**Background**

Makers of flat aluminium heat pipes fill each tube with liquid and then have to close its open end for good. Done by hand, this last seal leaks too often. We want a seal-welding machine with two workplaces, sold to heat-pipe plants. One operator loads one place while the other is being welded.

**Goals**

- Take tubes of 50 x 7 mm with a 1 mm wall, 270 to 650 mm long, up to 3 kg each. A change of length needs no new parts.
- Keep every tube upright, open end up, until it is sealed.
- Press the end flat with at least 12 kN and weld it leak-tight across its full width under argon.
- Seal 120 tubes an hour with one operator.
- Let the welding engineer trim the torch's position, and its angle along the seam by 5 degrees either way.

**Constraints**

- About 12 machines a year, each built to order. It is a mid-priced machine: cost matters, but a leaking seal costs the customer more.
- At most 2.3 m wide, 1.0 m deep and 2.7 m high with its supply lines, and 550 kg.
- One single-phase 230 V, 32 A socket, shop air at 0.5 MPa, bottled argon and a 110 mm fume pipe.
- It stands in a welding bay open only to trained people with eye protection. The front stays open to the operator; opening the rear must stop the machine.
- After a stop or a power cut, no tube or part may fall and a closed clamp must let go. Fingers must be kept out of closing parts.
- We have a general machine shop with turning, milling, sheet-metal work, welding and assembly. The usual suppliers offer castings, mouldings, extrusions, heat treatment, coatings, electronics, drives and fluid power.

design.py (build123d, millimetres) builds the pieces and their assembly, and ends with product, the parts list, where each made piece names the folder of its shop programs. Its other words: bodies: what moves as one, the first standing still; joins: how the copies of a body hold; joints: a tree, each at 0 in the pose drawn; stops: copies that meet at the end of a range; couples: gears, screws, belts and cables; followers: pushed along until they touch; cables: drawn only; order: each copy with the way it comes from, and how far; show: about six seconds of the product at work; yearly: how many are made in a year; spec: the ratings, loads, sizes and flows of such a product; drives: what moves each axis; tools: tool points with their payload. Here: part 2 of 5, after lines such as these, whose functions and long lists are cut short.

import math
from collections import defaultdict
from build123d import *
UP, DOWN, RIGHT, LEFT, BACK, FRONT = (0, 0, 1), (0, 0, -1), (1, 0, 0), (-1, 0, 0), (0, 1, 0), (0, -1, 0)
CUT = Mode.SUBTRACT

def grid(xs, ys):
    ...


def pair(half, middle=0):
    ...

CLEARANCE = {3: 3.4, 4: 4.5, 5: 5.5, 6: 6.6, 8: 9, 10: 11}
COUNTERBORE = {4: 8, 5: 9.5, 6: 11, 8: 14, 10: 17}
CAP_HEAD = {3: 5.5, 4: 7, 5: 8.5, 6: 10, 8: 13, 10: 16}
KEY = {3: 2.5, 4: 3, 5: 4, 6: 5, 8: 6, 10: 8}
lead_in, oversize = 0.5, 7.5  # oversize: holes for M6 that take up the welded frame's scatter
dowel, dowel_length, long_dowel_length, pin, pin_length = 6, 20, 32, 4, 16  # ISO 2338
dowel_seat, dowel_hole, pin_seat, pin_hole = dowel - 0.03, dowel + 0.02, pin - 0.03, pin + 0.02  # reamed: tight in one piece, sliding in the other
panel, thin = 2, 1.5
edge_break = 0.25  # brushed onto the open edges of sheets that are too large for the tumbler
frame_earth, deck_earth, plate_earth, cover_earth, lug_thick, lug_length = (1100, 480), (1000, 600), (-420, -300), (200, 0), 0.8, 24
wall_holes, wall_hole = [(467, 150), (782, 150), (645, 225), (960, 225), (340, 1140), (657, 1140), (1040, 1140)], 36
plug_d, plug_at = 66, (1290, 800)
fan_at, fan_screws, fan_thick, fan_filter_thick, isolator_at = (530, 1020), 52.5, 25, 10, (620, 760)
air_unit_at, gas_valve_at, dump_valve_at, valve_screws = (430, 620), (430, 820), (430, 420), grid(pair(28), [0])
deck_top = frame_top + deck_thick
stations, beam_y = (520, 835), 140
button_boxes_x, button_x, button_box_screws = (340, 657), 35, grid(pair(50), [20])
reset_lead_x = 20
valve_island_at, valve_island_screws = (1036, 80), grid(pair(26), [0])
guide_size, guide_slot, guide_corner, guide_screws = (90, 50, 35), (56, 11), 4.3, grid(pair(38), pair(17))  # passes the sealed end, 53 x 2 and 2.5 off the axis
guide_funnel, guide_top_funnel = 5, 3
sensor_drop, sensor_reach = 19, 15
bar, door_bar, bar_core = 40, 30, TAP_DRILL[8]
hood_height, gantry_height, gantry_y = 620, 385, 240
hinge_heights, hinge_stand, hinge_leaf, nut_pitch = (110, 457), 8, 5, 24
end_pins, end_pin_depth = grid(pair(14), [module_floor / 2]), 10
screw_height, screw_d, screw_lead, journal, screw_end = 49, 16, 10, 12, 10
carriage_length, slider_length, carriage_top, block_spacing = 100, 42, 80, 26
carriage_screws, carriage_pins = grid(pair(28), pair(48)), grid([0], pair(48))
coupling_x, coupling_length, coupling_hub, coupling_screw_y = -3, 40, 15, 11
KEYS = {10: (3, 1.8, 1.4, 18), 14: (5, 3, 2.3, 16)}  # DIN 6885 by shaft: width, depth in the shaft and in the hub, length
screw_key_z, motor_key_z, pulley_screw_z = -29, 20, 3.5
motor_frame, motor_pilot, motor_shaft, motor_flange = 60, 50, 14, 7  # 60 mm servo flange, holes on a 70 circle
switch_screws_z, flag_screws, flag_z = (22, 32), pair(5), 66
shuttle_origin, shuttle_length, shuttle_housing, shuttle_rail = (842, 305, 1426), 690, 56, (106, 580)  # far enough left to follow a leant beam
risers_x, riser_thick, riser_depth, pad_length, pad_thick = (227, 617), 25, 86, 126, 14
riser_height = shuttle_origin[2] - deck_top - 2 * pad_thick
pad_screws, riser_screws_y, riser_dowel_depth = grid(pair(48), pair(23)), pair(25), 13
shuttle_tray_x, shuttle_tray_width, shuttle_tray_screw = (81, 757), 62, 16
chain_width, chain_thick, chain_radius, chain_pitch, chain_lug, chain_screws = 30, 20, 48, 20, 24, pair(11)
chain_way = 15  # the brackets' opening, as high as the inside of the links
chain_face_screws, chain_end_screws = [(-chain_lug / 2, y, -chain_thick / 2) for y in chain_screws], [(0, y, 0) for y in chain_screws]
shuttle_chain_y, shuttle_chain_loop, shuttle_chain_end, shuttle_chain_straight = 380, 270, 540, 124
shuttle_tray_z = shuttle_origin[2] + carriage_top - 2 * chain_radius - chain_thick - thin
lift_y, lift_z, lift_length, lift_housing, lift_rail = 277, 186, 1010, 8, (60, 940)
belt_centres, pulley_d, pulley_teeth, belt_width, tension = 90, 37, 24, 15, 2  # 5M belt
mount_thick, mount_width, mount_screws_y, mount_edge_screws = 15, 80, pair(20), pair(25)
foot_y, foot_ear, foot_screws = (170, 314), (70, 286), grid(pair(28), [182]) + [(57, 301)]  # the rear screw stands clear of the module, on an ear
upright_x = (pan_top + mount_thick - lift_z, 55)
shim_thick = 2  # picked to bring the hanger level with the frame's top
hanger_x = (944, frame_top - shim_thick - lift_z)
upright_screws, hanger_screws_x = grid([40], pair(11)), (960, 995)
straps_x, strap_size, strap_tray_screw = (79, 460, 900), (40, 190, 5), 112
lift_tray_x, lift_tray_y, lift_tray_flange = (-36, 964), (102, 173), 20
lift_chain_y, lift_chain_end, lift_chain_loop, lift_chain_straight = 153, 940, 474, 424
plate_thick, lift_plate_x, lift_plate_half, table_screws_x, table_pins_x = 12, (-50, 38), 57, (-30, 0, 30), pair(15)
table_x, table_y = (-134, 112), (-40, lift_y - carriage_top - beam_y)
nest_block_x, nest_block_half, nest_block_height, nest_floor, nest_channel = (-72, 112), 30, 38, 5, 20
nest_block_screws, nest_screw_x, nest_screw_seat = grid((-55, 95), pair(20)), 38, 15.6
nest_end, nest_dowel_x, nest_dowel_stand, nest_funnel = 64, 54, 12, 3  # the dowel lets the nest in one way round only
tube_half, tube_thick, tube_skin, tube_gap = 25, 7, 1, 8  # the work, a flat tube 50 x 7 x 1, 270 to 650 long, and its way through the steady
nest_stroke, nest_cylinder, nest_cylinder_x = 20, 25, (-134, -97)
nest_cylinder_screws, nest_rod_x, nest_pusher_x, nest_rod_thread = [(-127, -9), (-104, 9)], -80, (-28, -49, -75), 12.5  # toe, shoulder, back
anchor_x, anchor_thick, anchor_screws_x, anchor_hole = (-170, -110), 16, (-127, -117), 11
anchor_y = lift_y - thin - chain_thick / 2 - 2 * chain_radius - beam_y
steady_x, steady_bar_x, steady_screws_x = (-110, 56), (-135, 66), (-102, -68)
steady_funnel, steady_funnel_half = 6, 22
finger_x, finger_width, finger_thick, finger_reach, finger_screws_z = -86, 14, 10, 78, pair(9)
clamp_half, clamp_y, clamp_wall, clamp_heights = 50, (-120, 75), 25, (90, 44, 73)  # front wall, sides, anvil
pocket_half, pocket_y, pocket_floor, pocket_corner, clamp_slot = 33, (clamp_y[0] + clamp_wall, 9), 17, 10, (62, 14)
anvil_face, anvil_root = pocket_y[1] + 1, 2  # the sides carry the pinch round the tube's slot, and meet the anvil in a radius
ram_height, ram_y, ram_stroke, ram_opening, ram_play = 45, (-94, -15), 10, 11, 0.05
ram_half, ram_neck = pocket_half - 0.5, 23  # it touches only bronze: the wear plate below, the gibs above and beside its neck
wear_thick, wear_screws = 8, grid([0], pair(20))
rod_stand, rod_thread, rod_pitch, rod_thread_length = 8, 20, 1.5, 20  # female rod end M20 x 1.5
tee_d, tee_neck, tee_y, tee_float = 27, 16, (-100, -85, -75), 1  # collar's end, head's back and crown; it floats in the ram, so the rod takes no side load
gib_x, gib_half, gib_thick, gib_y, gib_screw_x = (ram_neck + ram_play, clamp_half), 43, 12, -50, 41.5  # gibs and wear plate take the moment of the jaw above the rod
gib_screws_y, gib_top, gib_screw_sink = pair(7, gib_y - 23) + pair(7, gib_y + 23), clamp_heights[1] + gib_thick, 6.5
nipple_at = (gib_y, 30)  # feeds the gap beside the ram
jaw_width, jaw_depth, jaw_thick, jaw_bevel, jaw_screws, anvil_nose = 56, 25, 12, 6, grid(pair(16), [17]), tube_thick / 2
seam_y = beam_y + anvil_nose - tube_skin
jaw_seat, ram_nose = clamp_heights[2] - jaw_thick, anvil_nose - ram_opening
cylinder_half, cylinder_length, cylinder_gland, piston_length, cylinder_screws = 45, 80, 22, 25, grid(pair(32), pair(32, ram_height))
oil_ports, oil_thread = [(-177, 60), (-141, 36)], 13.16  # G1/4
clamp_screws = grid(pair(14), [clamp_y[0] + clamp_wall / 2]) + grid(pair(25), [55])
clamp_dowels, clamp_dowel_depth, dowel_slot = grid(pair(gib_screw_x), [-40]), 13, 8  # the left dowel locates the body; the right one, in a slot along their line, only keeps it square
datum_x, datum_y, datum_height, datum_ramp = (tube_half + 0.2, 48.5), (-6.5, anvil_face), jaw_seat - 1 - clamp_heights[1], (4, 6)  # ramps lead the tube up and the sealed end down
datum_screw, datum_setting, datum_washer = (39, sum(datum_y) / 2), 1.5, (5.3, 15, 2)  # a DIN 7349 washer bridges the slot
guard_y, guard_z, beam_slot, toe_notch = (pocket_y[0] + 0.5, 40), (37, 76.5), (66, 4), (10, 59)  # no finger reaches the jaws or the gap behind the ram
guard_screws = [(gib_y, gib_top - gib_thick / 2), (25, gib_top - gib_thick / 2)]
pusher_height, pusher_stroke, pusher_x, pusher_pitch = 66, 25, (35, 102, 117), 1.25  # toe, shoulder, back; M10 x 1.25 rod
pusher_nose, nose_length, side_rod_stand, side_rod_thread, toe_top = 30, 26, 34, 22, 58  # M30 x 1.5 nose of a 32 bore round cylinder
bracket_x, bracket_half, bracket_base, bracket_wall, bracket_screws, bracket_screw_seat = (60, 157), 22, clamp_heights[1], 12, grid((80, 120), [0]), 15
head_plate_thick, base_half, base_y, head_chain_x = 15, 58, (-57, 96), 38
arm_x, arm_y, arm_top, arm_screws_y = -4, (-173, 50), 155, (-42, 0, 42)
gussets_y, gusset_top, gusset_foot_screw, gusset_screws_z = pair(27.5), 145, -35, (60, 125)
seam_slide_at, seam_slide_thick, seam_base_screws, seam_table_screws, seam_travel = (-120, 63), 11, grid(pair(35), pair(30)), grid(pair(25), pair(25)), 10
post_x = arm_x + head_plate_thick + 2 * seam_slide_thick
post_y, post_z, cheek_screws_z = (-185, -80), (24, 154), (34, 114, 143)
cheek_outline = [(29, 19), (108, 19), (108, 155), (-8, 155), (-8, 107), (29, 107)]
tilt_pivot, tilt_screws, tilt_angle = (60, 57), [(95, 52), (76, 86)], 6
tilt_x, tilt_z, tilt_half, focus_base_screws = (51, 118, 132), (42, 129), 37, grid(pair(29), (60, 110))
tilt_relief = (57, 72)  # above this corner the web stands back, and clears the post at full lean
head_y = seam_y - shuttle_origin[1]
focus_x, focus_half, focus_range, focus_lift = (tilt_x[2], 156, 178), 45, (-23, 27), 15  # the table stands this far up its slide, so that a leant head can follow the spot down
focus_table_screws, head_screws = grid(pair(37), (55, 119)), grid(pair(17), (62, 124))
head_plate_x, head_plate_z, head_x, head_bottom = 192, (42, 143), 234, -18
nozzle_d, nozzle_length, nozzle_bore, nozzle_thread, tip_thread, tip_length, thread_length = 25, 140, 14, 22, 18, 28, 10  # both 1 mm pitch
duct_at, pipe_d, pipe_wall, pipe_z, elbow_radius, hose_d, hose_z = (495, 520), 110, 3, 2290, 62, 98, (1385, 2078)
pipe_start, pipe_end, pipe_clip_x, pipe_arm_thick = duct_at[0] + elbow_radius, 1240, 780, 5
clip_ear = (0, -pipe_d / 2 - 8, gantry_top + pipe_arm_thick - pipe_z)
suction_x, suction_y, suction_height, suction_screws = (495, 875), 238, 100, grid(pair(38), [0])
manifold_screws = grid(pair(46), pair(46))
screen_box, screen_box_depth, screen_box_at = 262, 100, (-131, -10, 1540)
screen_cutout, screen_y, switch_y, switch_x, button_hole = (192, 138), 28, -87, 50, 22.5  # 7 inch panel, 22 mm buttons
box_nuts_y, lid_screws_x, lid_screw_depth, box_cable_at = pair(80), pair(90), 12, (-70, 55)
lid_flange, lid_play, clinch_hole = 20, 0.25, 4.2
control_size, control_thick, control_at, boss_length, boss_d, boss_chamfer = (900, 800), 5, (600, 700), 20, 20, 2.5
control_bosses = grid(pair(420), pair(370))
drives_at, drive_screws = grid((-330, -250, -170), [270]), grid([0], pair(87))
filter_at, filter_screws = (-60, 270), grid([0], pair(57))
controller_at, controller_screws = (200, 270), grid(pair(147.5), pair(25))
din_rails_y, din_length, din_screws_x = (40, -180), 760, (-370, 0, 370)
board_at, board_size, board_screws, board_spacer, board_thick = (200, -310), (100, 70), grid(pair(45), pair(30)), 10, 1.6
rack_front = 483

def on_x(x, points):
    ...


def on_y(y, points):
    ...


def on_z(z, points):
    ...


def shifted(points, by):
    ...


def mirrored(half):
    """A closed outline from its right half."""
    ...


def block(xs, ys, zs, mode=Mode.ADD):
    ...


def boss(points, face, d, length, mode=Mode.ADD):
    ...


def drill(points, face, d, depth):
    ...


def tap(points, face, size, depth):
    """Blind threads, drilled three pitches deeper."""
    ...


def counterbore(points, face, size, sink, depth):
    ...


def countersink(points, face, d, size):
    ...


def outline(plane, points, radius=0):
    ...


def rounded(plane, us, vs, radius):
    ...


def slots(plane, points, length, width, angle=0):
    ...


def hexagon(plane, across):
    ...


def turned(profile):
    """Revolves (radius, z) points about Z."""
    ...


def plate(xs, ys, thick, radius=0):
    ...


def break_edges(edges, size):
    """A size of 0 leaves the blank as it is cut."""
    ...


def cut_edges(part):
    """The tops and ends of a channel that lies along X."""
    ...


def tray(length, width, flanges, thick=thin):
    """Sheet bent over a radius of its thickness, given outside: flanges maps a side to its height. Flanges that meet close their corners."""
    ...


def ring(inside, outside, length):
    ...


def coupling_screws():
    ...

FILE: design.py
def make_coupling():
    """Each hub is slit, and drawn shut by an M4 screw whose head looks to +x."""
    far = coupling_length - coupling_hub
    with BuildPart() as part:
        turned([(motor_shaft / 2, 0), (16, 0), (16, coupling_hub), (13, coupling_hub), (13, far), (16, far), (16, coupling_length), (screw_end / 2, coupling_length), (screw_end / 2, 19), (motor_shaft / 2, 19)])
        for z in coupling_screws():
            block(pair(0.5), (0, 16), pair(coupling_hub / 2, z), CUT)
            boss([(4, coupling_screw_y, z)], RIGHT, COUNTERBORE[4], 12, CUT)
            boss([(-4, coupling_screw_y, z)], RIGHT, 4, 8)
            boss([(4, coupling_screw_y, z)], RIGHT, CAP_HEAD[4], 4)
            extrude(hexagon(Plane((8, coupling_screw_y, z), z_dir=RIGHT), KEY[4]), -2.2, mode=CUT)
    return part.part


def make_screw_pulley(bore=screw_end):
    with BuildPart() as part:
        with BuildSketch(Plane.XY.offset(8)):
            Circle(pulley_d / 2)
            with PolarLocations(pulley_d / 2 - 0.6, pulley_teeth):
                Circle(1.5, mode=CUT)
        extrude(amount=belt_width + 1.5)
        boss([(0, 0, 7), (0, 0, belt_width + 9.5)], UP, 43, 1)
        boss([(0, 0, 0)], UP, 26, 7)
        drill([(0, 0, 0)], DOWN, bore, 30)
        block((0, bore / 2 + KEYS[bore][2]), pair(KEYS[bore][0] / 2), (0, 30), CUT)
        drill([(13, 0, pulley_screw_z)], RIGHT, 4, 13)
    return part.part


def make_motor_pulley():
    return make_screw_pulley(motor_shaft)


def make_belt():
    with BuildPart() as part:
        with BuildSketch():
            SlotCenterToCenter(belt_centres, pulley_d + 3.4)
            SlotCenterToCenter(belt_centres, pulley_d, mode=CUT)
        extrude(amount=belt_width)
    return part.part


def make_proximity_switch():
    with BuildPart() as part:
        block(pair(7), (0, 10), (16, 47))
        drill(on_y(10, grid([0], switch_screws_z)), BACK, CLEARANCE[3], 10)
    return part.part


def make_flag():
    with BuildPart() as part:
        plate(pair(9), (38 - flag_z, 5), thin, 2)
        drill(on_z(thin, grid(flag_screws, [0])), UP, CLEARANCE[3], thin)
    return part.part


def chain_bracket():
    """From x = -chain_lug to 0, about the middle of the chain."""
    block((-chain_lug, 0), pair(chain_width / 2), pair(chain_thick / 2))
    block((-chain_lug, 0), pair(chain_way / 2), pair(chain_way / 2), CUT)


def make_lift_chain(length=lift_chain_straight):
    # The fixed bracket and the links that never leave the tray; the bending length is among the cables
    with BuildPart() as part:
        block((-length, -chain_lug), pair(chain_width / 2), pair(chain_thick / 2))
        block((-length, -chain_lug), pair(chain_width / 2 - 3.5), pair(chain_thick / 2 - 2.5), CUT)
        with Locations(*[(-x, 0, 0) for x in range(chain_lug + chain_pitch // 2, length - 5, chain_pitch)]):
            Box(10, chain_width - 7, chain_thick, mode=CUT)
            with Locations(*[(0, y, 0) for y in pair(chain_width / 2)]):
                Cylinder(4, 2, rotation=(90, 0, 0), mode=CUT)
        chain_bracket()
        drill(chain_face_screws, DOWN, 4, 12)
    return part.part


def make_shuttle_chain():
    return make_lift_chain(shuttle_chain_straight)


def make_lift_chain_end():
    with BuildPart() as part:
        chain_bracket()
        drill(chain_end_screws, RIGHT, 4, 12)
    return part.part


def make_shuttle_chain_end():
    with BuildPart() as part:
        chain_bracket()
        drill(chain_face_screws, DOWN, 4, 12)
    return part.part


# ---------------------------------------------------------------- lift fittings

def mount_plate(xs, screws, edge, face, dowel_depth=0):
    with BuildPart() as part:
        plate(xs, pair(mount_width / 2), mount_thick, 2)
        counterbore(on_z(0, screws), DOWN, 5, 6, mount_thick)
        tap(on_x(edge, grid(mount_edge_screws, [mount_thick / 2])), face, 6, 16)
        if dowel_depth:
            drill([(edge, 0, mount_thick / 2)], face, dowel_hole, dowel_depth)
    return part.part


def make_lift_upright():
    return mount_plate(upright_x, upright_screws, upright_x[0], LEFT)


def make_lift_hanger():
    return mount_plate(shifted([hanger_x], (-hanger_x[0],) * 2)[0], grid([x - hanger_x[0] for x in hanger_screws_x], mount_screws_y), hanger_x[1] - hanger_x[0], RIGHT, 17)


def make_shim():
    with BuildPart() as part:
        plate(pair(mount_width / 2), (0, mount_thick), shim_thick, 2)
        drill(on_z(shim_thick, grid((*mount_edge_screws, 0), [mount_thick / 2])), UP, CLEARANCE[6], shim_thick)
    return part.part


def make_lift_foot():
    half = mount_width / 2
    with BuildPart() as part:
        with BuildSketch() as plan:
            Polygon(*shifted([(-half, foot_y[0]), (half, foot_y[0]), (half, foot_ear[1]), foot_ear, (foot_ear[0], foot_y[1]), (-half, foot_y[1])], (0, -lift_y)), align=None)
            fillet(plan.vertices().sort_by_distance((half, foot_ear[1] - lift_y))[0], 8)
            fillet(plan.vertices().filter_by(lambda v: math.dist((v.X, v.Y), (half, foot_ear[1] - lift_y)) > 10), 2)
        extrude(amount=mount_thick)
        counterbore(on_z(mount_thick, shifted(foot_screws, (0, -lift_y))), UP, 6, 7, mount_thick)
        counterbore(on_z(0, grid(mount_edge_screws, [mount_thick / 2])), DOWN, 6, 7, mount_thick)
    return part.part


def make_tray_strap():
    with BuildPart() as part:
        plate(pair(strap_size[0] / 2), (-30, strap_size[1] - 30), strap_size[2], 2)
        drill(on_z(strap_size[2], grid([0], mount_screws_y)), UP, CLEARANCE[5], strap_size[2])
        drill(on_z(strap_size[2], grid(pair(12), [strap_tray_screw])), UP, 3, strap_size[2])
    return part.part


def make_lift_tray(broken=edge_break):
    middle = (-sum(lift_tray_x) / 2, -sum(lift_tray_y) / 2)
    with BuildPart() as part:
        tray(lift_tray_x[1] - lift_tray_x[0], lift_tray_y[1] - lift_tray_y[0], {FRONT: lift_tray_flange, BACK: lift_tray_flange})
        break_edges(cut_edges(part), broken)
        drill(on_z(thin, shifted([(x + dx, strap_tray_screw) for x in straps_x for dx in pair(12)], middle)), UP, CLEARANCE[3], thin)
        drill(on_z(thin, shifted(grid([lift_chain_end - chain_lug / 2], pair(chain_screws[1], lift_chain_y)), middle)), UP, CLEARANCE[4], thin)
    return part.part


def make_lift_plate():
    with BuildPart() as part:
        plate(lift_plate_x, pair(lift_plate_half), plate_thick, 2)
        counterbore(on_z(plate_thick, carriage_screws), UP, 5, 5.5, plate_thick)
        drill(on_z(0, carriage_pins), DOWN, pin_hole, pin_length / 2 + 1)
        drill(on_x(lift_plate_x[1], grid(table_pins_x, [plate_thick / 2])), RIGHT, pin_seat, end_pin_depth)
        tap(on_x(lift_plate_x[1], grid(table_screws_x, [plate_thick / 2])), RIGHT, 5, 12)
    return part.part


def make_lift_table():
    with BuildPart() as part:
        plate(table_x, table_y, plate_thick, 3)
        counterbore(on_z(plate_thick, grid(table_screws_x, [table_y[1] - plate_thick / 2])), UP, 5, 5.5, plate_thick)
        counterbore(on_z(0, nest_block_screws), DOWN, 5, 5.5, plate_thick)
        drill(on_z(plate_thick, nest_cylinder_screws), UP, 3, plate_thick)
        drill(on_z(plate_thick, grid(anchor_screws_x, [anchor_y])), UP, 4, plate_thick)
        drill([(nest_screw_x, 0, plate_thick)], UP, 5, plate_thick)
        drill([(nest_dowel_x, 0, plate_thick)], UP, dowel_seat, plate_thick)
        drill(on_z(plate_thick, grid(table_pins_x, [table_y[1] - plate_thick / 2])), UP, pin_hole, plate_thick)
    return part.part


def make_nest_block():
    with BuildPart() as part:
        plate(nest_block_x, pair(nest_block_half), nest_block_height, 3)
        block(nest_block_x, pair(nest_channel / 2), (nest_floor, nest_block_height), CUT)
        extrude(rounded(Plane.XZ.offset(nest_block_half), pair(42), (3, 16), 4), -2, mode=CUT)
        tap(on_z(0, nest_block_screws), DOWN, 5, 12)
        drill([(nest_screw_x, 0, 0)], DOWN, CLEARANCE[5], nest_floor)
        drill([(nest_dowel_x, 0, 0)], DOWN, dowel_hole, nest_floor)
    return part.part


def make_nest():
    """Changed with the size of the work."""
    height = nest_block_height - nest_floor
    with BuildPart() as part:
        plate((-2 * tube_half - 10, nest_end), pair(nest_channel / 2 - 0.05), height)
        extrude(rounded(Plane.XY.offset(nest_floor), (-2 * tube_half, tube_half), pair(tube_thick / 2 + 0.1), tube_thick / 2), height, mode=CUT)
        chamfer(part.faces().sort_by(Axis.Z)[-1].inner_wires()[0].edges(), nest_funnel)
        split(bisect_by=Plane.YZ.offset(-tube_half))  # open toward the pusher
        counterbore([(nest_screw_x, 0, height)], UP, 5, height - nest_screw_seat, height)
        drill([(nest_dowel_x, 0, 0)], DOWN, dowel_hole, nest_dowel_stand)
    return part.part


def toed_pusher(xs, half, toe_half, zs, corner=3.3):
    """A block from xs[1] to xs[2], with a narrow toe out to xs[0]."""
    with BuildSketch(Plane.XY.offset(zs[0])) as sketch:
        with Locations(((xs[1] + xs[2]) / 2, 0)):
            Rectangle(abs(xs[2] - xs[1]), 2 * half)
        with Locations(((xs[0] + xs[1]) / 2, 0)):
            Rectangle(abs(xs[1] - xs[0]), 2 * toe_half)
        fillet([v for v in sketch.vertices() if abs(v.X - xs[1]) < 0.01 and abs(v.Y) < half - 0.01], corner)
    return sketch.sketch


def make_nest_pusher():
    toe, shoulder, back = [x - nest_pusher_x[2] for x in nest_pusher_x]
    with BuildPart() as part:
        extrude(toed_pusher((toe, shoulder, back), nest_channel / 2 - 0.2, tube_thick / 2 - 0.2, (-7.3, 0)), 22)
        block((shoulder, toe), pair(nest_channel / 2), (-7.3, -2.3), CUT)
        tap([(0, 0, 0)], LEFT, 5, 10)
    return part.part


def make_nest_cylinder():
    length = nest_cylinder_x[1] - nest_cylinder_x[0]
    with BuildPart() as part:
        extrude(rounded(Plane.YZ, pair(nest_cylinder / 2), pair(nest_cylinder / 2), 2), length)
        drill([(length, 0, 0)], RIGHT, 6.05, 8)
        boss([(4, 0, 0)], RIGHT, 12.05, nest_stroke + 6, CUT)
        drill(on_z(nest_cylinder / 2, shifted(nest_cylinder_screws, (-nest_cylinder_x[0], 0))), UP, CLEARANCE[3], nest_cylinder)
        boss(on_z(nest_cylinder / 2, grid((6, 24), [0])), UP, 8, 6)
    return part.part


def make_nest_rod():
    with BuildPart() as part:
        boss([(4, 0, 0)], RIGHT, 12, 6)
        boss([(4, 0, 0)], RIGHT, 6, nest_rod_x - nest_cylinder_x[0] - 4)
        boss([(nest_rod_x - nest_cylinder_x[0], 0, 0)], RIGHT, 5, nest_rod_thread)
        spanner_flats(Plane.YZ.offset(nest_rod_x - nest_cylinder_x[0] - 8), 5, 5)
    return part.part


def make_chain_anchor():
    with BuildPart() as part:
        plate(anchor_x, pair(11), anchor_thick, 2)
        counterbore(on_z(anchor_thick, grid(anchor_screws_x + pair(chain_screws[1], -lift_chain_y), [0])), UP, 4, 4.5, anchor_thick)
        drill([(-lift_chain_y, 0, anchor_thick)], UP, anchor_hole, anchor_thick)
    return part.part


def make_steady_block():
    front, back, edge = -tube_gap / 2, table_y[1], -slider_length / 2
    with BuildPart() as part:
        with BuildSketch(Plane.XY.offset(edge)) as plan:
            Polygon((steady_x[0], front), (steady_x[1], front), (steady_x[1], back), (-steady_x[1], back), (-steady_x[1], 16), (steady_x[0], 16), align=None)
            fillet([v for v in plan.vertices() if (round(v.X), round(v.Y)) == (-steady_x[1], 16)], 10)
            with Locations((0, 32)):
                RectangleRounded(70, 30, 10, mode=CUT)
        extrude(amount=slider_length)
        block(pair(guide_slot[0] / 2), pair(tube_gap / 2), pair(slider_length / 2), CUT)
        axis, mouth = tube_gap / 2 - 0.8, steady_funnel + 0.8  # the rear half of the funnel, as a chamfer mill leaves it
        extrude(outline(Plane.YZ, [(axis, edge), (axis + mouth, edge), (axis, edge + mouth)]), steady_funnel_half, both=True, mode=CUT)
        countersink(on_z(edge, grid(pair(steady_funnel_half), [axis])), DOWN, 0, mouth)
        counterbore([(y, front, 0) for _, y in carriage_screws[:2]], FRONT, 5, back - front - 20, back - front)
        tap(on_y(front, grid(steady_screws_x, [0])), FRONT, 5, 11)
    return part.part


def make_steady_bar():
    edge = -slider_length / 2
    with BuildPart() as part:
        plate(steady_bar_x, pair(slider_length / 2), plate_thick, 2)
        extrude(outline(Plane.YZ, [(edge, 0), (edge + steady_funnel, 0), (edge, steady_funnel)]), steady_bar_x[0], both=True, mode=CUT)  # leads the tube in
        counterbore(on_z(plate_thick, grid(steady_screws_x, [0])), UP, 5, 5.5, plate_thick)
        drill(on_z(plate_thick, grid([finger_x], finger_screws_z)), UP, 4, plate_thick)
    return part.part


def make_finger():
    with BuildPart() as part:
        plate(pair(finger_width / 2), (-slider_length / 2 - finger_reach, 16), finger_thick, 2)
        counterbore(on_z(finger_thick, grid([0], finger_screws_z)), UP, 4, 4.5, finger_thick)
    return part.part


def make_tube_guide():
    length, width, height = guide_size
    with BuildPart() as part:
        plate(pair(length / 2), pair(width / 2), height, 3)
        extrude(rounded(Plane.XY, pair(guide_slot[0] / 2), pair(guide_slot[1] / 2), guide_corner), height, mode=CUT)
        for end, size in ((0, guide_funnel), (-1, guide_top_funnel)):
            chamfer(part.faces().sort_by(Axis.Z)[end].inner_wires()[0].edges(), size)
        counterbore(on_z(0, guide_screws), DOWN, 4, 15, height)
        drill([(-length / 2, 0, height - sensor_drop)], LEFT, 18, sensor_reach + 2)
        drill([(-length / 2, 0, height - sensor_drop)], LEFT, 17, 22)
    return part.part


def make_part_sensor():
    with BuildPart() as part:
        turned([(0, sensor_reach), (9, sensor_reach), (9, -45), (6, -45), (6, -55), (0, -55)])
        extrude(hexagon(Plane.XY, 24), -4)
    return part.part


# ---------------------------------------------------------------- pinch clamps

def make_clamp_body():
    (front, sides, anvil), wall_y = clamp_heights, pocket_y[0]
    with BuildPart() as part:
        extrude(outline(Plane.YZ, [(clamp_y[0], 0), (clamp_y[1], 0), (clamp_y[1], anvil), (anvil_nose + jaw_depth, anvil), (anvil_nose + jaw_depth, jaw_seat),
                                   (anvil_face, jaw_seat), (anvil_face, sides), (wall_y, sides), (wall_y, front), (clamp_y[0], front)]), clamp_half, both=True)
        fillet(part.edges().sort_by_distance((0, anvil_face, sides))[0], anvil_root)
        extrude(rounded(Plane.XY.offset(pocket_floor), pair(pocket_half), pocket_y, pocket_corner), jaw_seat - pocket_floor, mode=CUT)
        extrude(slots(Plane.XY, [(0, 0)], *clamp_slot), pocket_floor, mode=CUT)
        drill([(0, clamp_y[0], ram_height)], FRONT, 30, clamp_wall)
        tap(on_y(clamp_y[0], cylinder_screws), FRONT, 10, 18)
        tap(on_z(0, clamp_screws), DOWN, 8, 17)
        drill(on_z(0, clamp_dowels[:1]), DOWN, dowel_hole, clamp_dowel_depth)
        extrude(slots(Plane.XY, clamp_dowels[1:], dowel_slot, dowel_hole), clamp_dowel_depth, mode=CUT)
        tap(on_z(jaw_seat, shifted(jaw_screws, (0, anvil_nose))), UP, 4, 10)
        tap(on_z(sides, grid(pair(gib_screw_x), gib_screws_y)), UP, 6, 16)
        tap(on_z(sides, grid(pair(datum_screw[0]), [datum_screw[1]])), UP, 5, 10)
        tap(on_z(pocket_floor, shifted(wear_screws, (0, gib_y))), UP, 4, 9)
        for x, face in zip(pair(clamp_half), (LEFT, RIGHT)):
            tap(on_x(x, guard_screws[1:]), face, 4, 9)
            drill(on_x(x, [nipple_at]), face, 6, clamp_half - pocket_half)
    return part.part


def make_ram():
    bottom, top, deep = pocket_floor + wear_thick, clamp_heights[2], ram_height + tee_d / 2 + tee_float
    with BuildPart() as part:
        block(pair(ram_half), ram_y, (bottom, top))
        fillet(part.edges().filter_by(Axis.Z).group_by(Axis.Y)[0], pocket_corner)
        block(pair(pocket_half), (ram_nose - jaw_depth, ram_y[1]), (jaw_seat, top), CUT)
        for side in (1, -1):  # ledges under the gibs
            block((side * ram_neck, side * pocket_half), ram_y, (clamp_heights[1] - ram_play, top), CUT)
        extrude(rounded(Plane.XY.offset(bottom), pair(tee_d / 2 + 3), (tee_y[1] - tee_float / 2, tee_y[2]), 4.3), deep - bottom, mode=CUT)  # drops over the rod's tee
        block(pair(tee_neck / 2 + tee_float), (ram_y[0], tee_y[1]), (bottom, deep), CUT)
        tap([(x, ram_nose - y, jaw_seat) for x, y in jaw_screws], UP, 4, 10)
    return part.part


def make_wear_plate():
    with BuildPart() as part:
        plate(pair(ram_half), pair(gib_half), wear_thick, pocket_corner)
        counterbore(on_z(wear_thick, wear_screws), UP, 4, 4.5, wear_thick)  # the counterbores hold grease
    return part.part


def make_gib():
    with BuildPart() as part:
        plate(gib_x, pair(gib_half), gib_thick, 1)
        counterbore(on_z(gib_thick, [(gib_screw_x, y - gib_y) for y in gib_screws_y]), UP, 6, gib_screw_sink, gib_thick)
        tap([(clamp_half, 0, gib_thick / 2)], RIGHT, 4, 9)
    return part.part


def make_jaw():
    with BuildPart() as part:
        plate(pair(jaw_width / 2), (0, jaw_depth), jaw_thick)
        chamfer(part.edges().filter_by(Axis.X).group_by(Axis.Z)[0].sort_by(Axis.Y)[0], jaw_bevel)
        counterbore(on_z(jaw_thick, jaw_screws), UP, 4, 4.5, jaw_thick)
    return part.part


def make_datum():
    """About its screw's line; its side lies on the anvil, which keeps it square, and either lower edge clears the anvil's root."""
    (face, back), (run, rise) = datum_x, datum_ramp
    with BuildPart() as part:
        extrude(outline(Plane.XZ, [(face + run, 0), (back, 0), (back, datum_height), (face + run, datum_height), (face, datum_height - rise), (face, rise)]), (datum_y[1] - datum_y[0]) / 2, both=True)
        chamfer(part.edges().filter_by(Axis.X).group_by(Axis.Z)[0], anvil_root)
        extrude(slots(Plane.XY, [(datum_screw[0], 0)], CLEARANCE[6] + 2 * datum_setting, CLEARANCE[6]), datum_height, mode=CUT)
    return part.part


def make_clamp_guard():
    """Upside down, about the middle of its top."""
    middle, height, half = sum(guard_y) / 2, guard_z[1] - guard_z[0], clamp_half + thin
    with BuildPart() as part:
        tray(2 * half, guard_y[1] - guard_y[0], {LEFT: height, RIGHT: height})
        extrude(slots(Plane.XY, [(0, seam_y - beam_y - middle)], *beam_slot), thin, mode=CUT)
        block(pair(half), pair(toe_notch[0] / 2, -middle), (guard_z[1] - toe_notch[1], height), CUT)
        drill([(half, y - middle, guard_z[1] - z) for y, z in guard_screws], RIGHT, CLEARANCE[4], 2 * half)
    return part.part


def make_grease_nipple():
    """DIN 71412 A, M6."""
    with BuildPart() as part:
        turned([(0, -5.5), (3, -5.5), (3, 0), (2.5, 3), (2.2, 5.5), (3.25, 7.5), (2.2, 10), (0, 10)])
        extrude(hexagon(Plane.XY, 7), 3)
    return part.part


def make_hydraulic_cylinder():
    """Its mounting face is y = 0."""
    with BuildPart() as part:
        block(pair(cylinder_half), (-cylinder_length, 0), (0, 2 * ram_height))
        chamfer(part.edges().filter_by(Axis.Y), 4)
        counterbore(on_y(-cylinder_length, cylinder_screws), FRONT, 10, 15, cylinder_length)
        drill([(0, 0, ram_height)], BACK, 28.05, cylinder_gland)
        drill([(0, -cylinder_gland, ram_height)], BACK, 50.05, ram_stroke + piston_length)
        ports = on_x(-cylinder_half, shifted(oil_ports, (-clamp_y[0], 0)))
        drill(ports, LEFT, oil_thread, 13)
        drill(ports, LEFT, 6, 30)
    return part.part


def spanner_flats(plane, across, length):
    """Two flats on a rod that runs along the plane's normal."""
    for side in (1, -1):
        extrude(rounded(plane, (side * across / 2, side * across), pair(across), 0), length, mode=CUT)


def make_hydraulic_rod():
    back = -cylinder_gland - ram_stroke - piston_length
    with BuildPart() as part:
        boss([(0, back, ram_height)], BACK, 50, piston_length)
        boss([(0, back, ram_height)], BACK, 28, rod_stand - back)
        spanner_flats(Plane((0, 1, ram_height), x_dir=RIGHT, z_dir=BACK), 24, rod_stand)
        drill([(0, rod_stand, ram_height)], BACK, rod_thread, rod_thread_length + 4)
    return part.part


def make_rod_tee():
    """Along Z, from the rod's end."""
    collar, back, crown = [y - clamp_y[0] - rod_stand for y in tee_y]
    r = tee_d / 2
    with BuildPart() as part:
        turned([(0, -rod_thread_length), (rod_thread / 2, -rod_thread_length), (rod_thread / 2, 0), (r, 0), (r, collar), (tee_neck / 2, collar), (tee_neck / 2, back), (r, back),
                (r, crown - 1), (7, crown), (0, crown)])
        spanner_flats(Plane.XY, 24, collar)
    return part.part


def make_hose_end():
    with BuildPart() as part:
        turned([(0, -11), (oil_thread / 2, -11), (oil_thread / 2, 0), (8, 0), (8, 38), (11, 40), (11, 70), (0, 70)])
        for z, length in ((0, 8), (14, 18)):
            extrude(hexagon(Plane.XY.offset(z), 20), length)
        drill([(0, 0, 70)], UP, 6, 81)
    return part.part


def make_pusher_bracket():
    upright, top = bracket_x[1] - bracket_wall, pusher_height + bracket_half
    with BuildPart() as part:
        extrude(outline(Plane.XZ, [(bracket_x[0], 0), (bracket_x[1], 0), (bracket_x[1], top), (upright, top), (upright, bracket_base), (bracket_x[0], bracket_base)]), bracket_half, both=True)
        drill([(bracket_x[1], 0, pusher_height)], RIGHT, pusher_nose + 0.2, bracket_wall)
        counterbore(on_z(bracket_base, bracket_screws), UP, 5, bracket_base - bracket_screw_seat, bracket_base)
    return part.part


def make_side_cylinder():
    """Along Z; the nose's shoulder is z = 0."""
    with BuildPart() as part:
        turned([(6.03, nose_length), (pusher_nose / 2, nose_length), (pusher_nose / 2, 0), (18.5, 0), (18.5, -24), (17, -24), (17, -104), (18.5, -104), (18.5, -124), (12, -132), (0, -132),
                (0, -84), (16.03, -84), (16.03, -64 + pusher_stroke), (6.03, -64 + pusher_stroke)])
        ports = [(17, 0, -12), (17, 0, -114)]
        boss(ports, RIGHT, 11, 16)  # flow controls
        boss(ports, RIGHT, 5, 28)
    return part.part


def make_side_rod():
    end = side_rod_stand + side_rod_thread
    with BuildPart() as part:
        turned([(0, -84), (16, -84), (16, -64), (6, -64), (6, side_rod_stand), (5, side_rod_stand), (5, end), (0, end)])
        spanner_flats(Plane.XY.offset(nose_length + 2), 10, side_rod_stand - nose_length - 2)
    return part.part


def panel_nut(thread, across, height):
    with BuildPart() as part:
        extrude(hexagon(Plane.XY, across), height)
        drill([(0, 0, height)], UP, thread, height)
    return part.part


def make_panel_nut():
    return panel_nut(22, 29, 7)


def make_nose_nut():
    return panel_nut(pusher_nose, 36, 8)


def make_side_rod_nut():
    return panel_nut(10, 16, 5)


def make_nest_rod_nut():
    return panel_nut(5, 8, 2.5)


def make_side_pusher():
    low = bracket_base + 0.2 - pusher_height  # the bracket keeps it from turning on the rod
    toe, shoulder, end = [x - pusher_x[2] for x in pusher_x]
    with BuildPart() as part:
        extrude(toed_pusher((toe, shoulder, end), 10, tube_gap / 2, (low, 0), 4.3), 10 - low)
        block((toe, shoulder), pair(10), (toe_top - pusher_height, 10), CUT)
        drill([(0, 0, 0)], RIGHT, 10, end - shoulder)
    return part.part


# ---------------------------------------------------------------- shuttle and head

def make_riser():
    with BuildPart() as part:
        plate((0, riser_height), pair(riser_depth / 2), riser_thick, 2)
        tap(on_x(0, grid(riser_screws_y, [riser_thick / 2])), LEFT, 8, 18)
        tap(on_x(riser_height, grid(riser_screws_y, [riser_thick / 2])), RIGHT, 8, 18)
        for x, face in ((0, LEFT), (riser_height, RIGHT)):
            drill([(x, 0, riser_thick / 2)], face, dowel_hole, riser_dowel_depth)
        tap([(shuttle_tray_z + shuttle_tray_screw - deck_top - pad_thick, riser_depth / 2, riser_thick / 2)], BACK, 4, 9)
    return part.part


def pad():
    plate(pair(pad_length / 2), pair(riser_depth / 2), pad_thick, 2)
    counterbore(on_z(0, grid([0], riser_screws_y)), DOWN, 8, 8.5, pad_thick)
    drill([(0, 0, pad_thick)], UP, dowel_seat, pad_thick)


def make_riser_pad():
    with BuildPart() as part:
        pad()
        counterbore(on_z(pad_thick, pad_screws), UP, 5, 5, pad_thick)
    return part.part


def make_shuttle_pad():
    with BuildPart() as part:
        pad()
        drill(on_z(pad_thick, pad_screws), UP, 5, pad_thick)
    return part.part


def make_shuttle_tray():
    middle = sum(shuttle_tray_x) / 2
    chain_y = shuttle_chain_y - shuttle_origin[1] - riser_depth / 2 - shuttle_tray_width / 2
    with BuildPart() as part:
        tray(shuttle_tray_x[1] - shuttle_tray_x[0], shuttle_tray_width, {FRONT: 40, BACK: 11})
        drill([(x - middle, -shuttle_tray_width / 2, shuttle_tray_screw) for x in risers_x], FRONT, CLEARANCE[4], thin)
        drill(on_z(thin, grid([shuttle_chain_end - chain_lug / 2 - middle], pair(chain_screws[1], chain_y))), UP, CLEARANCE[4], thin)
    return part.part


def head_chain_screws():
    return grid([head_chain_x], pair(chain_screws[1], shuttle_chain_y - shuttle_origin[1]))


def head_base_screws():
    return grid([arm_x + head_plate_thick / 2], arm_screws_y) + grid([gusset_foot_screw], gussets_y)


def make_head_base():
    with BuildPart() as part:
        plate(pair(base_half), base_y, head_plate_thick, 3)
        counterbore(on_z(head_plate_thick, carriage_screws), UP, 5, 5.5, head_plate_thick)
        drill(on_z(0, carriage_pins), DOWN, pin_hole, end_pin_depth)
        counterbore(on_z(head_plate_thick, head_chain_screws()), UP, 4, 4.5, head_plate_thick)
        counterbore(on_z(0, head_base_screws()), DOWN, 6, 7, head_plate_thick)
    return part.part


def make_head_arm():
    with BuildPart() as part:
        extrude(rounded(Plane.YZ, arm_y, (head_plate_thick, arm_top), 3), head_plate_thick)
        counterbore(on_x(head_plate_thick, grid(gussets_y, gusset_screws_z)), RIGHT, 6, 7, head_plate_thick)
        counterbore(on_x(0, shifted(seam_base_screws, seam_slide_at)), LEFT, 5, 6, head_plate_thick)
        tap(on_z(head_plate_thick, grid([head_plate_thick / 2], arm_screws_y)), DOWN, 6, 14)
    return part.part


def make_gusset():
    with BuildPart() as part:
        extrude(outline(Plane.XZ, [(-base_half, head_plate_thick), (arm_x, head_plate_thick), (arm_x, gusset_top), (-28, gusset_top), (-base_half, 40)], 1), head_plate_thick / 2, both=True)
        tap([(gusset_foot_screw, 0, head_plate_thick)], DOWN, 6, 14)
        tap(on_x(arm_x, grid([0], gusset_screws_z)), RIGHT, 6, 14)
    return part.part


def dovetail(plane, base, root, half, play=0):
    return outline(plane, [(base, -half - play), (base + root + play, -half - root - play), (base + root + play, half + root + play), (base, half + play)])


def make_seam_slide():
    with BuildPart() as part:
        block((0, seam_slide_thick), pair(50), pair(44))
        extrude(dovetail(Plane.XZ, seam_slide_thick, 5, 10), 50, both=True)
        boss([(8, 50, 0)], BACK, 6, 14)
        boss([(9, 64, 0)], BACK, 16, 14)
        drill(on_x(0, seam_base_screws), LEFT, 5, 9)
    return part.part


def make_seam_table():
    with BuildPart() as part:
        block((seam_slide_thick + 0.03, 2 * seam_slide_thick), pair(42), pair(44))
        extrude(dovetail(Plane.XZ, seam_slide_thick, 5, 10, 0.03), 50, both=True, mode=CUT)
        drill(on_x(2 * seam_slide_thick, seam_table_screws), RIGHT, 5, 9)
    return part.part


def make_cheek_post():
    with BuildPart() as part:
        extrude(rounded(Plane.YZ, post_y, post_z, 2), head_plate_thick)
        counterbore(on_x(head_plate_thick, shifted(seam_table_screws, seam_slide_at)), RIGHT, 5, 6, head_plate_thick)
        tap(on_y(post_y[0], grid([head_plate_thick / 2], cheek_screws_z)), FRONT, 5, 12)
    return part.part

def make_cheek():
    with BuildPart() as part:
        with BuildSketch():
            add(outline(Plane.XY, cheek_outline, 6))
            for point in tilt_screws:  # arcs about the pivot set the beam's lean
                arm = Vector(point) - Vector(tilt_pivot)
                with BuildLine() as arc:
                    CenterArc(tilt_pivot, arm.length, math.degrees(math.atan2(arm.Y, arm.X)) - tilt_angle, 2 * tilt_angle)
                SlotArc(arc.wire(), CLEARANCE[5], mode=CUT)
        extrude(amount=plate_thick)
        drill(on_z(plate_thick, [tilt_pivot]), UP, CLEARANCE[5], plate_thick)
        counterbore(on_z(plate_thick, grid([post_x + head_plate_thick / 2], cheek_screws_z)), UP, 5, 5.5, plate_thick)
        drill(on_z(plate_thick, grid([1], cheek_screws_z[1:])), UP, 4, plate_thick)  # for cable clips
    return part.part


def make_tilt_block():
    web = post_y[0] - head_y
    with BuildPart() as part:
        block(tilt_x[:2], (web, web + head_plate_thick), tilt_z)
        block((tilt_x[0], tilt_relief[0]), (web, web + head_plate_thick), (tilt_relief[1], tilt_z[1]), CUT)
        block(tilt_x[1:], pair(tilt_half), tilt_z)
        drill(on_y(web, [tilt_pivot] + tilt_screws), FRONT, 5, head_plate_thick)
        counterbore(on_x(tilt_x[1], focus_base_screws), LEFT, 5, 5, tilt_x[2] - tilt_x[1])
    return part.part


def make_focus_slide():
    thick = focus_x[1] - focus_x[0]
    with BuildPart() as part:
        block((0, thick), pair(focus_half), (14, 148))
        extrude(dovetail(Plane.XY.offset(14), thick, 7, 14), 134)
        drill(on_x(0, focus_base_screws), LEFT, 5, 12)
    return part.part


def make_focus_table():
    thick, back = focus_x[1] - focus_x[0], focus_x[2] - focus_x[0]
    with BuildPart() as part:
        block((thick + 0.03, back), pair(focus_half), (42, 132))
        extrude(dovetail(Plane.XY, thick, 7, 14, 0.03), 150, mode=CUT)
        drill(on_x(back, focus_table_screws), RIGHT, 5, 12)
    return part.part


def make_slide_knob():
    with BuildPart() as part:
        turned([(0, 0), (4, 0), (4, 22), (8, 24), (8, 46), (6, 48), (0, 48)])
    return part.part


def make_head_plate():
    thick = head_plate_x - focus_x[2]
    with BuildPart() as part:
        extrude(rounded(Plane.YZ, pair(focus_half), head_plate_z, 2), thick)
        counterbore(on_x(thick, shifted(focus_table_screws, (0, focus_lift))), RIGHT, 5, 5.5, thick)
        counterbore(on_x(0, head_screws), LEFT, 6, 7, thick)
    return part.part


def make_welding_head():
    """About the beam."""
    with BuildPart() as part:
        extrude(rounded(Plane.XY.offset(14), pair(26), pair(28), 6), 228)
        with BuildSketch(Plane.XZ):
            with Locations((0, 205)):
                Circle(37)
                Rectangle(74, 200, align=(Align.CENTER, Align.MAX))
        extrude(amount=30, both=True, mode=Mode.INTERSECT)
        block((head_plate_x - head_x, -20), pair(24), (45, 140))
        boss([(0, 0, head_bottom)], UP, 42, 32)
        boss([(0, 0, 230)], UP, 36, 12)
        block(pair(14), (-31, -28), (22, 44))  # drawer of the cover glass
        boss([(26, 0, 124), (26, 0, 26), (20, 0, 0)], RIGHT, 9, 12)  # water in, water out, gas
        drill([(0, 0, 242)], UP, 20, 260)
        drill([(0, 0, 60)], UP, 30, 6)
        drill([(0, 0, 34)], UP, 26, 2)
        drill([(0, 0, head_bottom)], DOWN, nozzle_thread, thread_length + 4)
        drill([(32, 0, 0)], RIGHT, 4, 24)
        drill(on_x(head_plate_x - head_x, head_screws), LEFT, 6, 14)
    return part.part


def make_lens(d=30, thick=6):
    with BuildPart() as part:
        boss([(0, 0, 0)], UP, d, thick)
    return part.part


def make_cover_glass():
    return make_lens(26, 2)


def make_collimator():
    with BuildPart() as part:
        turned([(10, 0), (18.5, 0), (18.5, 8), (19.5, 8), (19.5, 55), (17, 55), (17, 76), (23, 76), (23, 98), (10, 98), (10, 14), (15, 14), (15, 8), (10, 8)])
    return part.part


def make_fibre_plug():
    with BuildPart() as part:
        turned([(0, -20), (10, -20), (10, 0), (15, 0), (15, 30), (12, 34), (12, 66), (13.5, 66), (13.5, 76), (11, 80), (9, 136), (0, 136)])
    return part.part


def make_nozzle_tube():
    """Its shoulder, z = 0, seats under the head."""
    r, top = nozzle_d / 2, nozzle_thread / 2
    with BuildPart() as part:
        turned([(nozzle_bore / 2, thread_length + 2), (top - 0.8, thread_length + 2), (top, thread_length + 1.2), (top, 2), (top - 0.8, 2), (top - 0.8, 0), (r, 0), (r, -nozzle_length),
                (tip_thread / 2, -nozzle_length), (tip_thread / 2, thread_length + 3 - nozzle_length), (tip_thread / 2 - 0.5, thread_length + 3 - nozzle_length),
                (tip_thread / 2 - 0.5, thread_length + 7 - nozzle_length), (nozzle_bore / 2, thread_length + 7 - nozzle_length)])
    return part.part


def make_nozzle_tip():
    top = tip_thread / 2
    with BuildPart() as part:
        turned([(4, thread_length + 2), (top - 0.8, thread_length + 2), (top, thread_length + 1.2), (top, 2), (top - 0.8, 2), (top - 0.8, 0), (11, 0), (11, -12), (6, -tip_length), (4, -tip_length)])
    return part.part


# ---------------------------------------------------------------- fume duct

def make_fume_manifold():
    top = hose_z[0] - deck_top
    with BuildPart() as part:
        plate(pair(56), pair(56), 4, 8)
        boss([(0, 0, 0)], UP, hose_d, top)
        boss([(0, 0, top)], UP, hose_d - 8, 35)
        for face in (FRONT, RIGHT):
            boss([(0, 0, suction_height)], face, 50, 75)
        drill([(0, 0, top + 35)], UP, hose_d - 14, top + 31)
        for face in (FRONT, RIGHT):
            boss([(0, 0, suction_height)], face, 44, 75, CUT)
        drill(on_z(4, manifold_screws), UP, CLEARANCE[5], 4)
    return part.part


def make_fume_hose():
    length, inside = hose_z[1] - hose_z[0], hose_d / 2 - 4
    ribs = [(hose_d / 2 - 2.5 * (k % 2), 27 + 5.5 * k) for k in range(int((length - 54) / 5.5))]
    with BuildPart() as part:
        turned([(inside, 0), (inside + 3, 0), (inside + 3, 25), *ribs, (inside + 3, length - 25), (inside + 3, length), (inside, length)])
    return part.part


def make_hose_clip():
    with BuildPart() as part:
        turned([(hose_d / 2 - 1, 0), (hose_d / 2, 0), (hose_d / 2, 12), (hose_d / 2 - 1, 12)])
        boss([(-hose_d / 2 - 4, -10, 6)], BACK, 9, 20)
    return part.part


def make_pipe_reducer():
    r, top = pipe_d / 2, pipe_z - elbow_radius - hose_z[1]
    with BuildPart() as part:
        turned([(hose_d / 2 - 7, -35), (hose_d / 2 - 4, -35), (hose_d / 2 - 4, 0), (r, 6), (r, top), (r - pipe_wall, top), (r - pipe_wall, 8), (hose_d / 2 - 7, 2)])
    return part.part


def make_pipe_elbow():
    """About the crossing of its two axes: one socket looks down, the other to +x."""
    with BuildPart() as part:
        with BuildSketch(Plane.XY.offset(-elbow_radius)):
            Circle(pipe_d / 2 + 1)
            Circle(pipe_d / 2 - pipe_wall, mode=CUT)
        revolve(axis=Axis((elbow_radius, 0, -elbow_radius), BACK), revolution_arc=90)
        for point, face in (((0, 0, -elbow_radius), DOWN), ((elbow_radius, 0, 0), RIGHT)):
            boss([point], face, pipe_d + 7, 45)
            boss([point], face, pipe_d + 0.1, 45, CUT)
    return part.part


def make_fume_pipe():
    return ring(pipe_d - 2 * pipe_wall, pipe_d, pipe_end - pipe_start)


def make_pipe_clip():
    with BuildPart() as part:
        boss([(-12, 0, 0)], RIGHT, pipe_d + 5, 24)
        boss([clip_ear], UP, 16, 8 - clip_ear[2])
        drill([(12, 0, 0)], RIGHT, pipe_d, 24)
        drill([clip_ear], DOWN, 8, 20)
    return part.part


def make_pipe_arm():
    reach = duct_at[1] + clip_ear[1] - gantry_y
    with BuildPart() as part:
        extrude(outline(Plane.XY, mirrored([(22, -bar / 2), (22, bar / 2), (12, bar), (12, reach + 12)]), 5), pipe_arm_thick)
        drill(on_z(pipe_arm_thick, grid(pair(nut_pitch / 2), [0])), UP, CLEARANCE[5], pipe_arm_thick)
        drill([(0, reach, pipe_arm_thick)], UP, CLEARANCE[8], pipe_arm_thick)
    return part.part


def make_suction_mouth():
    with BuildPart() as part:
        plate(pair(46), pair(12), 5, 4)
        block(pair(8), pair(8), (0, suction_height - 20))
        with Locations(Plane((0, 22, suction_height), z_dir=FRONT)):
            Cone(25, 33, 40, align=(Align.CENTER, Align.CENTER, Align.MIN))
            Cone(22, 30, 40, align=(Align.CENTER, Align.CENTER, Align.MIN), mode=CUT)
        drill(on_z(5, suction_screws), UP, CLEARANCE[5], 5)
    return part.part


# ---------------------------------------------------------------- controls

def make_screen_box():
    with BuildPart() as part:
        tray(screen_box, screen_box, dict.fromkeys((LEFT, RIGHT, FRONT, BACK), screen_box_depth), panel)
        block(pair(screen_cutout[0] / 2), pair(screen_cutout[1] / 2, screen_y), (0, panel), CUT)
        drill(on_z(panel, grid(pair(switch_x), [switch_y])), UP, button_hole, panel)
        drill([(-screen_box / 2, y + dy, bar / 2 - screen_box_at[1]) for y in box_nuts_y for dy in pair(nut_pitch / 2)], LEFT, CLEARANCE[5], panel)
        for y, face in zip(pair(screen_box / 2), (FRONT, BACK)):
            drill(on_y(y, grid(lid_screws_x, [screen_box_depth - lid_screw_depth])), face, CLEARANCE[3], panel)
        drill(on_y(-screen_box / 2, [box_cable_at]), FRONT, wall_hole, panel)
    return part.part


def make_screen_box_lid():
    width = screen_box - 2 * (panel + lid_play)
    with BuildPart() as part:
        tray(width - 1, width, {FRONT: lid_flange, BACK: lid_flange})
        drill(on_y(width / 2, grid(lid_screws_x, [lid_screw_depth])), BACK, clinch_hole, width)
    return part.part


def make_touchscreen():
    with BuildPart() as part:
        extrude(rounded(Plane.XY, pair(101.5), pair(74.5), 5), -6)
        block(pair(screen_cutout[0] / 2), pair(screen_cutout[1] / 2), (0, 34))
        block(pair(77), pair(44, 4), (-6, -4), CUT)
        for x in pair(screen_cutout[0] / 2):
            block(pair(4, x), pair(12), (panel + 14, panel + 18), CUT)
    return part.part


def make_screen_clip():
    with BuildPart() as part:
        block((0, 8), pair(12), (0, 18))
        block((-4, 0), pair(12), (14, 18))
    return part.part


def make_display():
    with BuildPart() as part:
        block(pair(77), pair(44), (0, 1))
    return part.part


def make_stop_button():
    """The panel's face is z = 0, and the head looks to -z."""
    with BuildPart() as part:
        turned([(0, -32), (12, -31), (20, -27), (20, -19), (11, -16), (11, -8), (15, -8), (15, 0), (11, 0), (11, 14), (10, 14), (10, 48), (0, 48)])
    return part.part


def make_selector():
    with BuildPart() as part:
        turned([(0, -10), (14, -10), (15, -8), (15, 0), (11, 0), (11, 14), (10, 14), (10, 48), (0, 48)])
        block(pair(3.5), pair(14), (-24, -10))
    return part.part


def make_button_box():
    """Its top is z = 0 and its lid looks to -y."""
    with BuildPart() as part:
        extrude(rounded(Plane.XZ, pair(73), (-95, 0), 5), -75)
        extrude(rounded(Plane.XZ.offset(-3), pair(65), (-87, -8), 3), -69, mode=CUT)
        drill(on_y(0, grid((-66, 0, 66), (-6, -89))), FRONT, 5, 2)
        for x in pair(button_x):
            block(pair(16, x), (-1, 0), (-40, -18))  # legend plates
        drill(on_y(0, grid(pair(button_x), [-55])), FRONT, 22, 3)
        drill([(x, y + 40, 0) for x, y in button_box_screws], UP, 4, 8)
        drill(on_y(75, grid((0, reset_lead_x), [-48])), BACK, 12, 3)
    return part.part


def make_start_button():
    with BuildPart() as part:
        turned([(0, -11), (11, -10), (11.5, -9), (14.5, -9), (14.5, 0), (11, 0), (11, 42), (0, 42)])
    return part.part


def make_reset_button():
    return make_start_button()


def make_valve_island():
    with BuildPart() as part:
        block(pair(32), pair(40), (0, 14))
        for y in range(-27, 28, 18):
            block(pair(20), pair(8.5, y), (14, 33))
            boss([(-20, y, 24)], LEFT, 10, 10)
        boss(on_y(40, grid((-15, 15), [7])), BACK, 10, 10)
        drill(on_z(14, valve_island_screws), UP, CLEARANCE[4], 14)
    return part.part


def make_control_plate():
    with BuildPart() as part:
        plate(pair(control_size[0] / 2), pair(control_size[1] / 2), control_thick, 5)
        drill(on_z(control_thick, control_bosses), UP, oversize, control_thick)
        drill(on_z(control_thick, [plate_earth]), UP, CLEARANCE[6], control_thick)
        drill(on_z(control_thick, [p for at in drives_at for p in shifted(drive_screws, at)] + shifted(filter_screws, filter_at) + shifted(controller_screws, controller_at) + grid(din_screws_x, din_rails_y)), UP, 4, control_thick)
        drill(on_z(control_thick, shifted(board_screws, board_at)), UP, 3, control_thick)
    return part.part


def flanged_unit(size, flange, screws):
    block(pair(size[0] / 2), pair(size[1] / 2), (0, size[2]))
    block(pair(flange[0] / 2), pair(flange[1] / 2), (0, 3))
    drill(on_z(3, screws), UP, CLEARANCE[4], 3)


def make_servo_drive():
    with BuildPart() as part:
        flanged_unit((45, 160, 150), (45, 186), drive_screws)
        for ys in ((-70, -20), (-5, 20), (35, 60)):  # power, encoder and control sockets
            block(pair(8), ys, (150, 160))
        for z in range(15, 70, 10):
            block((10, 23), pair(80), (z, z + 6), CUT)
    return part.part


def make_mains_filter():
    with BuildPart() as part:
        flanged_unit((60, 100, 45), (60, 126), filter_screws)
    return part.part


def make_weld_controller():
    with BuildPart() as part:
        flanged_unit((280, 180, 70), (310, 100), controller_screws)
        for y in pair(70):
            block(pair(120), pair(7, y), (70, 82))
    return part.part


def make_din_rail():
    """EN 60715, 35 x 7.5."""
    with BuildPart() as part:
        extrude(outline(Plane.YZ, mirrored([(13.5, 0), (13.5, 6.5), (17.5, 6.5), (17.5, 7.5), (12.5, 7.5), (12.5, 1)])), din_length / 2, both=True)
        drill(on_z(1, grid(din_screws_x, [0])), UP, CLEARANCE[4], 1)
    return part.part


def din_unit(width, height, depth, poles):
    """Gear whose foot clips round an EN 60715 rail, with a row of terminals above and below."""
    with BuildPart() as part:
        block(pair(width / 2), pair(height / 2), (4, depth - 18))
        block(pair(width / 2), pair(height / 4), (4, depth))
        block(pair(width / 2), pair(17.5), (6.5, 7.5), CUT)
        block(pair(width / 2), pair(16.8), (4, 6.5), CUT)
        drill(on_z(depth - 18, grid([width * ((k + 0.5) / poles - 0.5) for k in range(poles)], pair(0.38 * height))), UP, 5, 8)
    return part.part


def make_breaker():
    return din_unit(36, 85, 78, 2)


def make_contactor():
    return din_unit(45, 78, 95, 4)


def make_safety_relay():
    return din_unit(45, 100, 120, 6)


def make_motor_starter():
    return din_unit(45, 125, 105, 4)


def make_fuse_row():
    return din_unit(60, 70, 60, 6)


def make_power_supply():
    return din_unit(63, 125, 120, 4)


def make_plc():
    return din_unit(175, 110, 70, 16)


def make_terminal_row():
    return din_unit(240, 55, 50, 24)


def make_relay_board():
    with BuildPart() as part:
        plate(pair(board_size[0] / 2), pair(board_size[1] / 2), board_thick)
        drill(on_z(board_thick, board_screws), UP, 3.2, board_thick)
    return part.part


def make_board_spacer():
    with BuildPart() as part:
        extrude(hexagon(Plane.XY, 5.5), board_spacer)
        boss([(0, 0, 0)], DOWN, 3, 5)
        drill([(0, 0, board_spacer)], UP, 3, 7)
    return part.part


def make_fan():
    with BuildPart() as part:
        plate(pair(60), pair(60), fan_thick, 6)
        drill([(0, 0, fan_thick)], UP, 114, fan_thick)
        boss([(0, 0, 0)], UP, 44, fan_thick)
        for inside in range(26, 57, 8):  # finger guard
            turned([(inside, fan_thick - 2), (inside + 2, fan_thick - 2), (inside + 2, fan_thick), (inside, fan_thick)])
        with PolarLocations(38, 4):
            Box(42, 3, fan_thick, align=(Align.CENTER, Align.CENTER, Align.MIN))
        drill(on_z(fan_thick, grid(pair(fan_screws), pair(fan_screws))), UP, CLEARANCE[4], fan_thick)
    return part.part


def make_fan_filter():
    # The mat behind the louvres is not drawn
    with BuildPart() as part:
        plate(pair(60), pair(60), fan_filter_thick, 6)
        drill([(0, 0, 0)], DOWN, 114, fan_filter_thick - 2)
        extrude(slots(Plane.XY, grid([0], range(-42, 43, 7)), 90, 5), fan_filter_thick, mode=CUT)
        drill(on_z(fan_filter_thick, grid(pair(fan_screws), pair(fan_screws))), UP, CLEARANCE[4], fan_filter_thick)
    return part.part


def make_isolator():
    with BuildPart() as part:
        extrude(rounded(Plane.XY, pair(32), pair(32), 4), -8)
        turned([(0, -20), (22, -20), (24, -8), (11, -8), (11, 14), (10, 14), (10, 60), (0, 60)])
        block(pair(5), pair(24), (-34, -20))
    return part.part


def make_mains_gland():
    with BuildPart() as part:
        turned([(0, -28), (12, -28), (15, -22), (15, 0), (12.5, 0), (12.5, 12), (0, 12)])
        extrude(hexagon(Plane.XY.offset(-5), 32), 5)
        drill([(0, 0, 12)], UP, 13, 40)
    return part.part


def make_mains_plug():
    """IEC 60309, 32 A; its lead enters at z = 0."""
    with BuildPart() as part:
        turned([(0, 0), (15, 0), (18, 25), (plug_d / 2 - 4, 45), (plug_d / 2, 100), (plug_d / 2, 112), (28.5, 112), (28.5, 158), (25.5, 158), (25.5, 114), (0, 114)])
        with Locations((0, 0, 114)):
            with PolarLocations(12.5, 3):
                Cylinder(3, 40, align=(Align.CENTER, Align.CENTER, Align.MIN))
    return part.part


def make_gland_nut():
    return panel_nut(25, 32, 6)


def make_air_unit():
    with BuildPart() as part:
        flanged_unit((40, 40, 46), (70, 24), valve_screws)
        boss([(0, -20, 25)], FRONT, 36, 75)
        boss([(0, 20, 25)], BACK, 28, 45)
        boss([(0, 0, 46)], UP, 38, 16)
    return part.part


def make_dump_valve():
    with BuildPart() as part:
        flanged_unit((40, 40, 46), (70, 24), valve_screws)
        block(pair(11), (20, 55), (10, 40))  # solenoid
        boss([(0, -20, 25)], FRONT, 18, 35)  # silencer
        boss([(0, 0, 46)], UP, 30, 14)  # shut-off knob, takes a padlock
    return part.part


def make_gas_valve():
    with BuildPart() as part:
        flanged_unit((30, 44, 24), (70, 24), valve_screws)
        boss([(0, 0, 24)], UP, 28, 34)
    return part.part


# ---------------------------------------------------------------- units in the rack; each about the middle of its lower front edge

def make_laser_source():
    with BuildPart() as part:
        block(pair(220), (4, 550), (18, 151))
        block(pair(rack_front / 2), (0, 4), (18, 151))
        boss(on_z(0, grid(pair(185), (45, 505))), UP, 30, 18)
        drill(on_y(0, grid(pair(232.5), (56, 113))), FRONT, 7, 4)
        boss(on_y(0, grid((-141, -98, -55), [87])), FRONT, 6, 2)  # lamps
        boss([(170, 550, 120), (-150, 550, 60), (-100, 550, 60), (60, 550, 60), (110, 550, 60)], BACK, 20, 16)
    return part.part


def make_laser_handle(length=90):
    with BuildPart() as part:
        extrude(rounded(Plane.YZ, (-34, 20), pair(length / 2 + 6), 10), 8, both=True)
        extrude(rounded(Plane.YZ, (-25, 20), pair(length / 2 - 4), 4), 8, both=True, mode=CUT)
        block(pair(8), (0, 20), pair(length), CUT)
    return part.part


def make_laser_switch():
    """The start button and the key switch."""
    with BuildPart() as part:
        turned([(0, 0), (10, 0), (10, 4), (8, 6), (6, 6), (6, 9), (0, 9)])
    return part.part


def make_laser_key():
    with BuildPart() as part:
        extrude(slots(Plane.XY, [(0, -30)], 42, 16, 90), 3)
        block(pair(1.5), (-10, 0), (0, 3))
    return part.part


def make_laser_stop():
    with BuildPart() as part:
        turned([(0, 0), (11, 0), (11, 12), (16, 14), (16, 22), (10, 25), (0, 26)])
    return part.part


def make_chiller():
    with BuildPart() as part:
        block(pair(220), (4, 470), (0, 396))
        block(pair(rack_front / 2), (0, 4), (0, 396))
        block((-170, 142), (-1.5, 0), (15, 265))  # the filter's cover
        boss(on_y(-1.5, grid((-160, 132), (25, 255))), FRONT, 8, 2)
        block((-142, 119), (-1.5, 13), (38, 239), CUT)
        for z in range(68, 230, 34):  # bars in front of the air filter
            block((-142, 119), (0, 10), (z, z + 5))
        block((-77, 80), (0, 3), (279, 375), CUT)
        extrude(slots(Plane.XZ, [(219, 152)], 122, 8, 90), -2, mode=CUT)  # level gauge
        block((145, 167), (-2, 0), (188, 207))
        boss([(156, 0, 35)], FRONT, 24, 12)  # drain
        drill(on_y(0, grid([231], (40, 145))), FRONT, 7, 4)
        for x in pair(220):  # hand holds
            block(pair(15, x), (170, 270), (115, 150), CUT)
        boss(on_y(470, grid((-150, -100, 60, 110, 170), [60])), BACK, 20, 14)
    return part.part


def make_chiller_grille():
    with BuildPart() as part:
        block((0, 261), (0, 3), (0, 201))
    return part.part


def make_chiller_switch():
    with BuildPart() as part:
        extrude(rounded(Plane.XZ, pair(13.5), pair(26.5), 2), 4)
        block(pair(6), (-12, -4), pair(9))
    return part.part


def make_chiller_display():
    with BuildPart() as part:
        block((0, 157), (-4, 3), (0, 96))
        block((18, 139), (-4, -3), (14, 82), CUT)
    return part.part


def make_chiller_handle():
    return make_laser_handle(195)
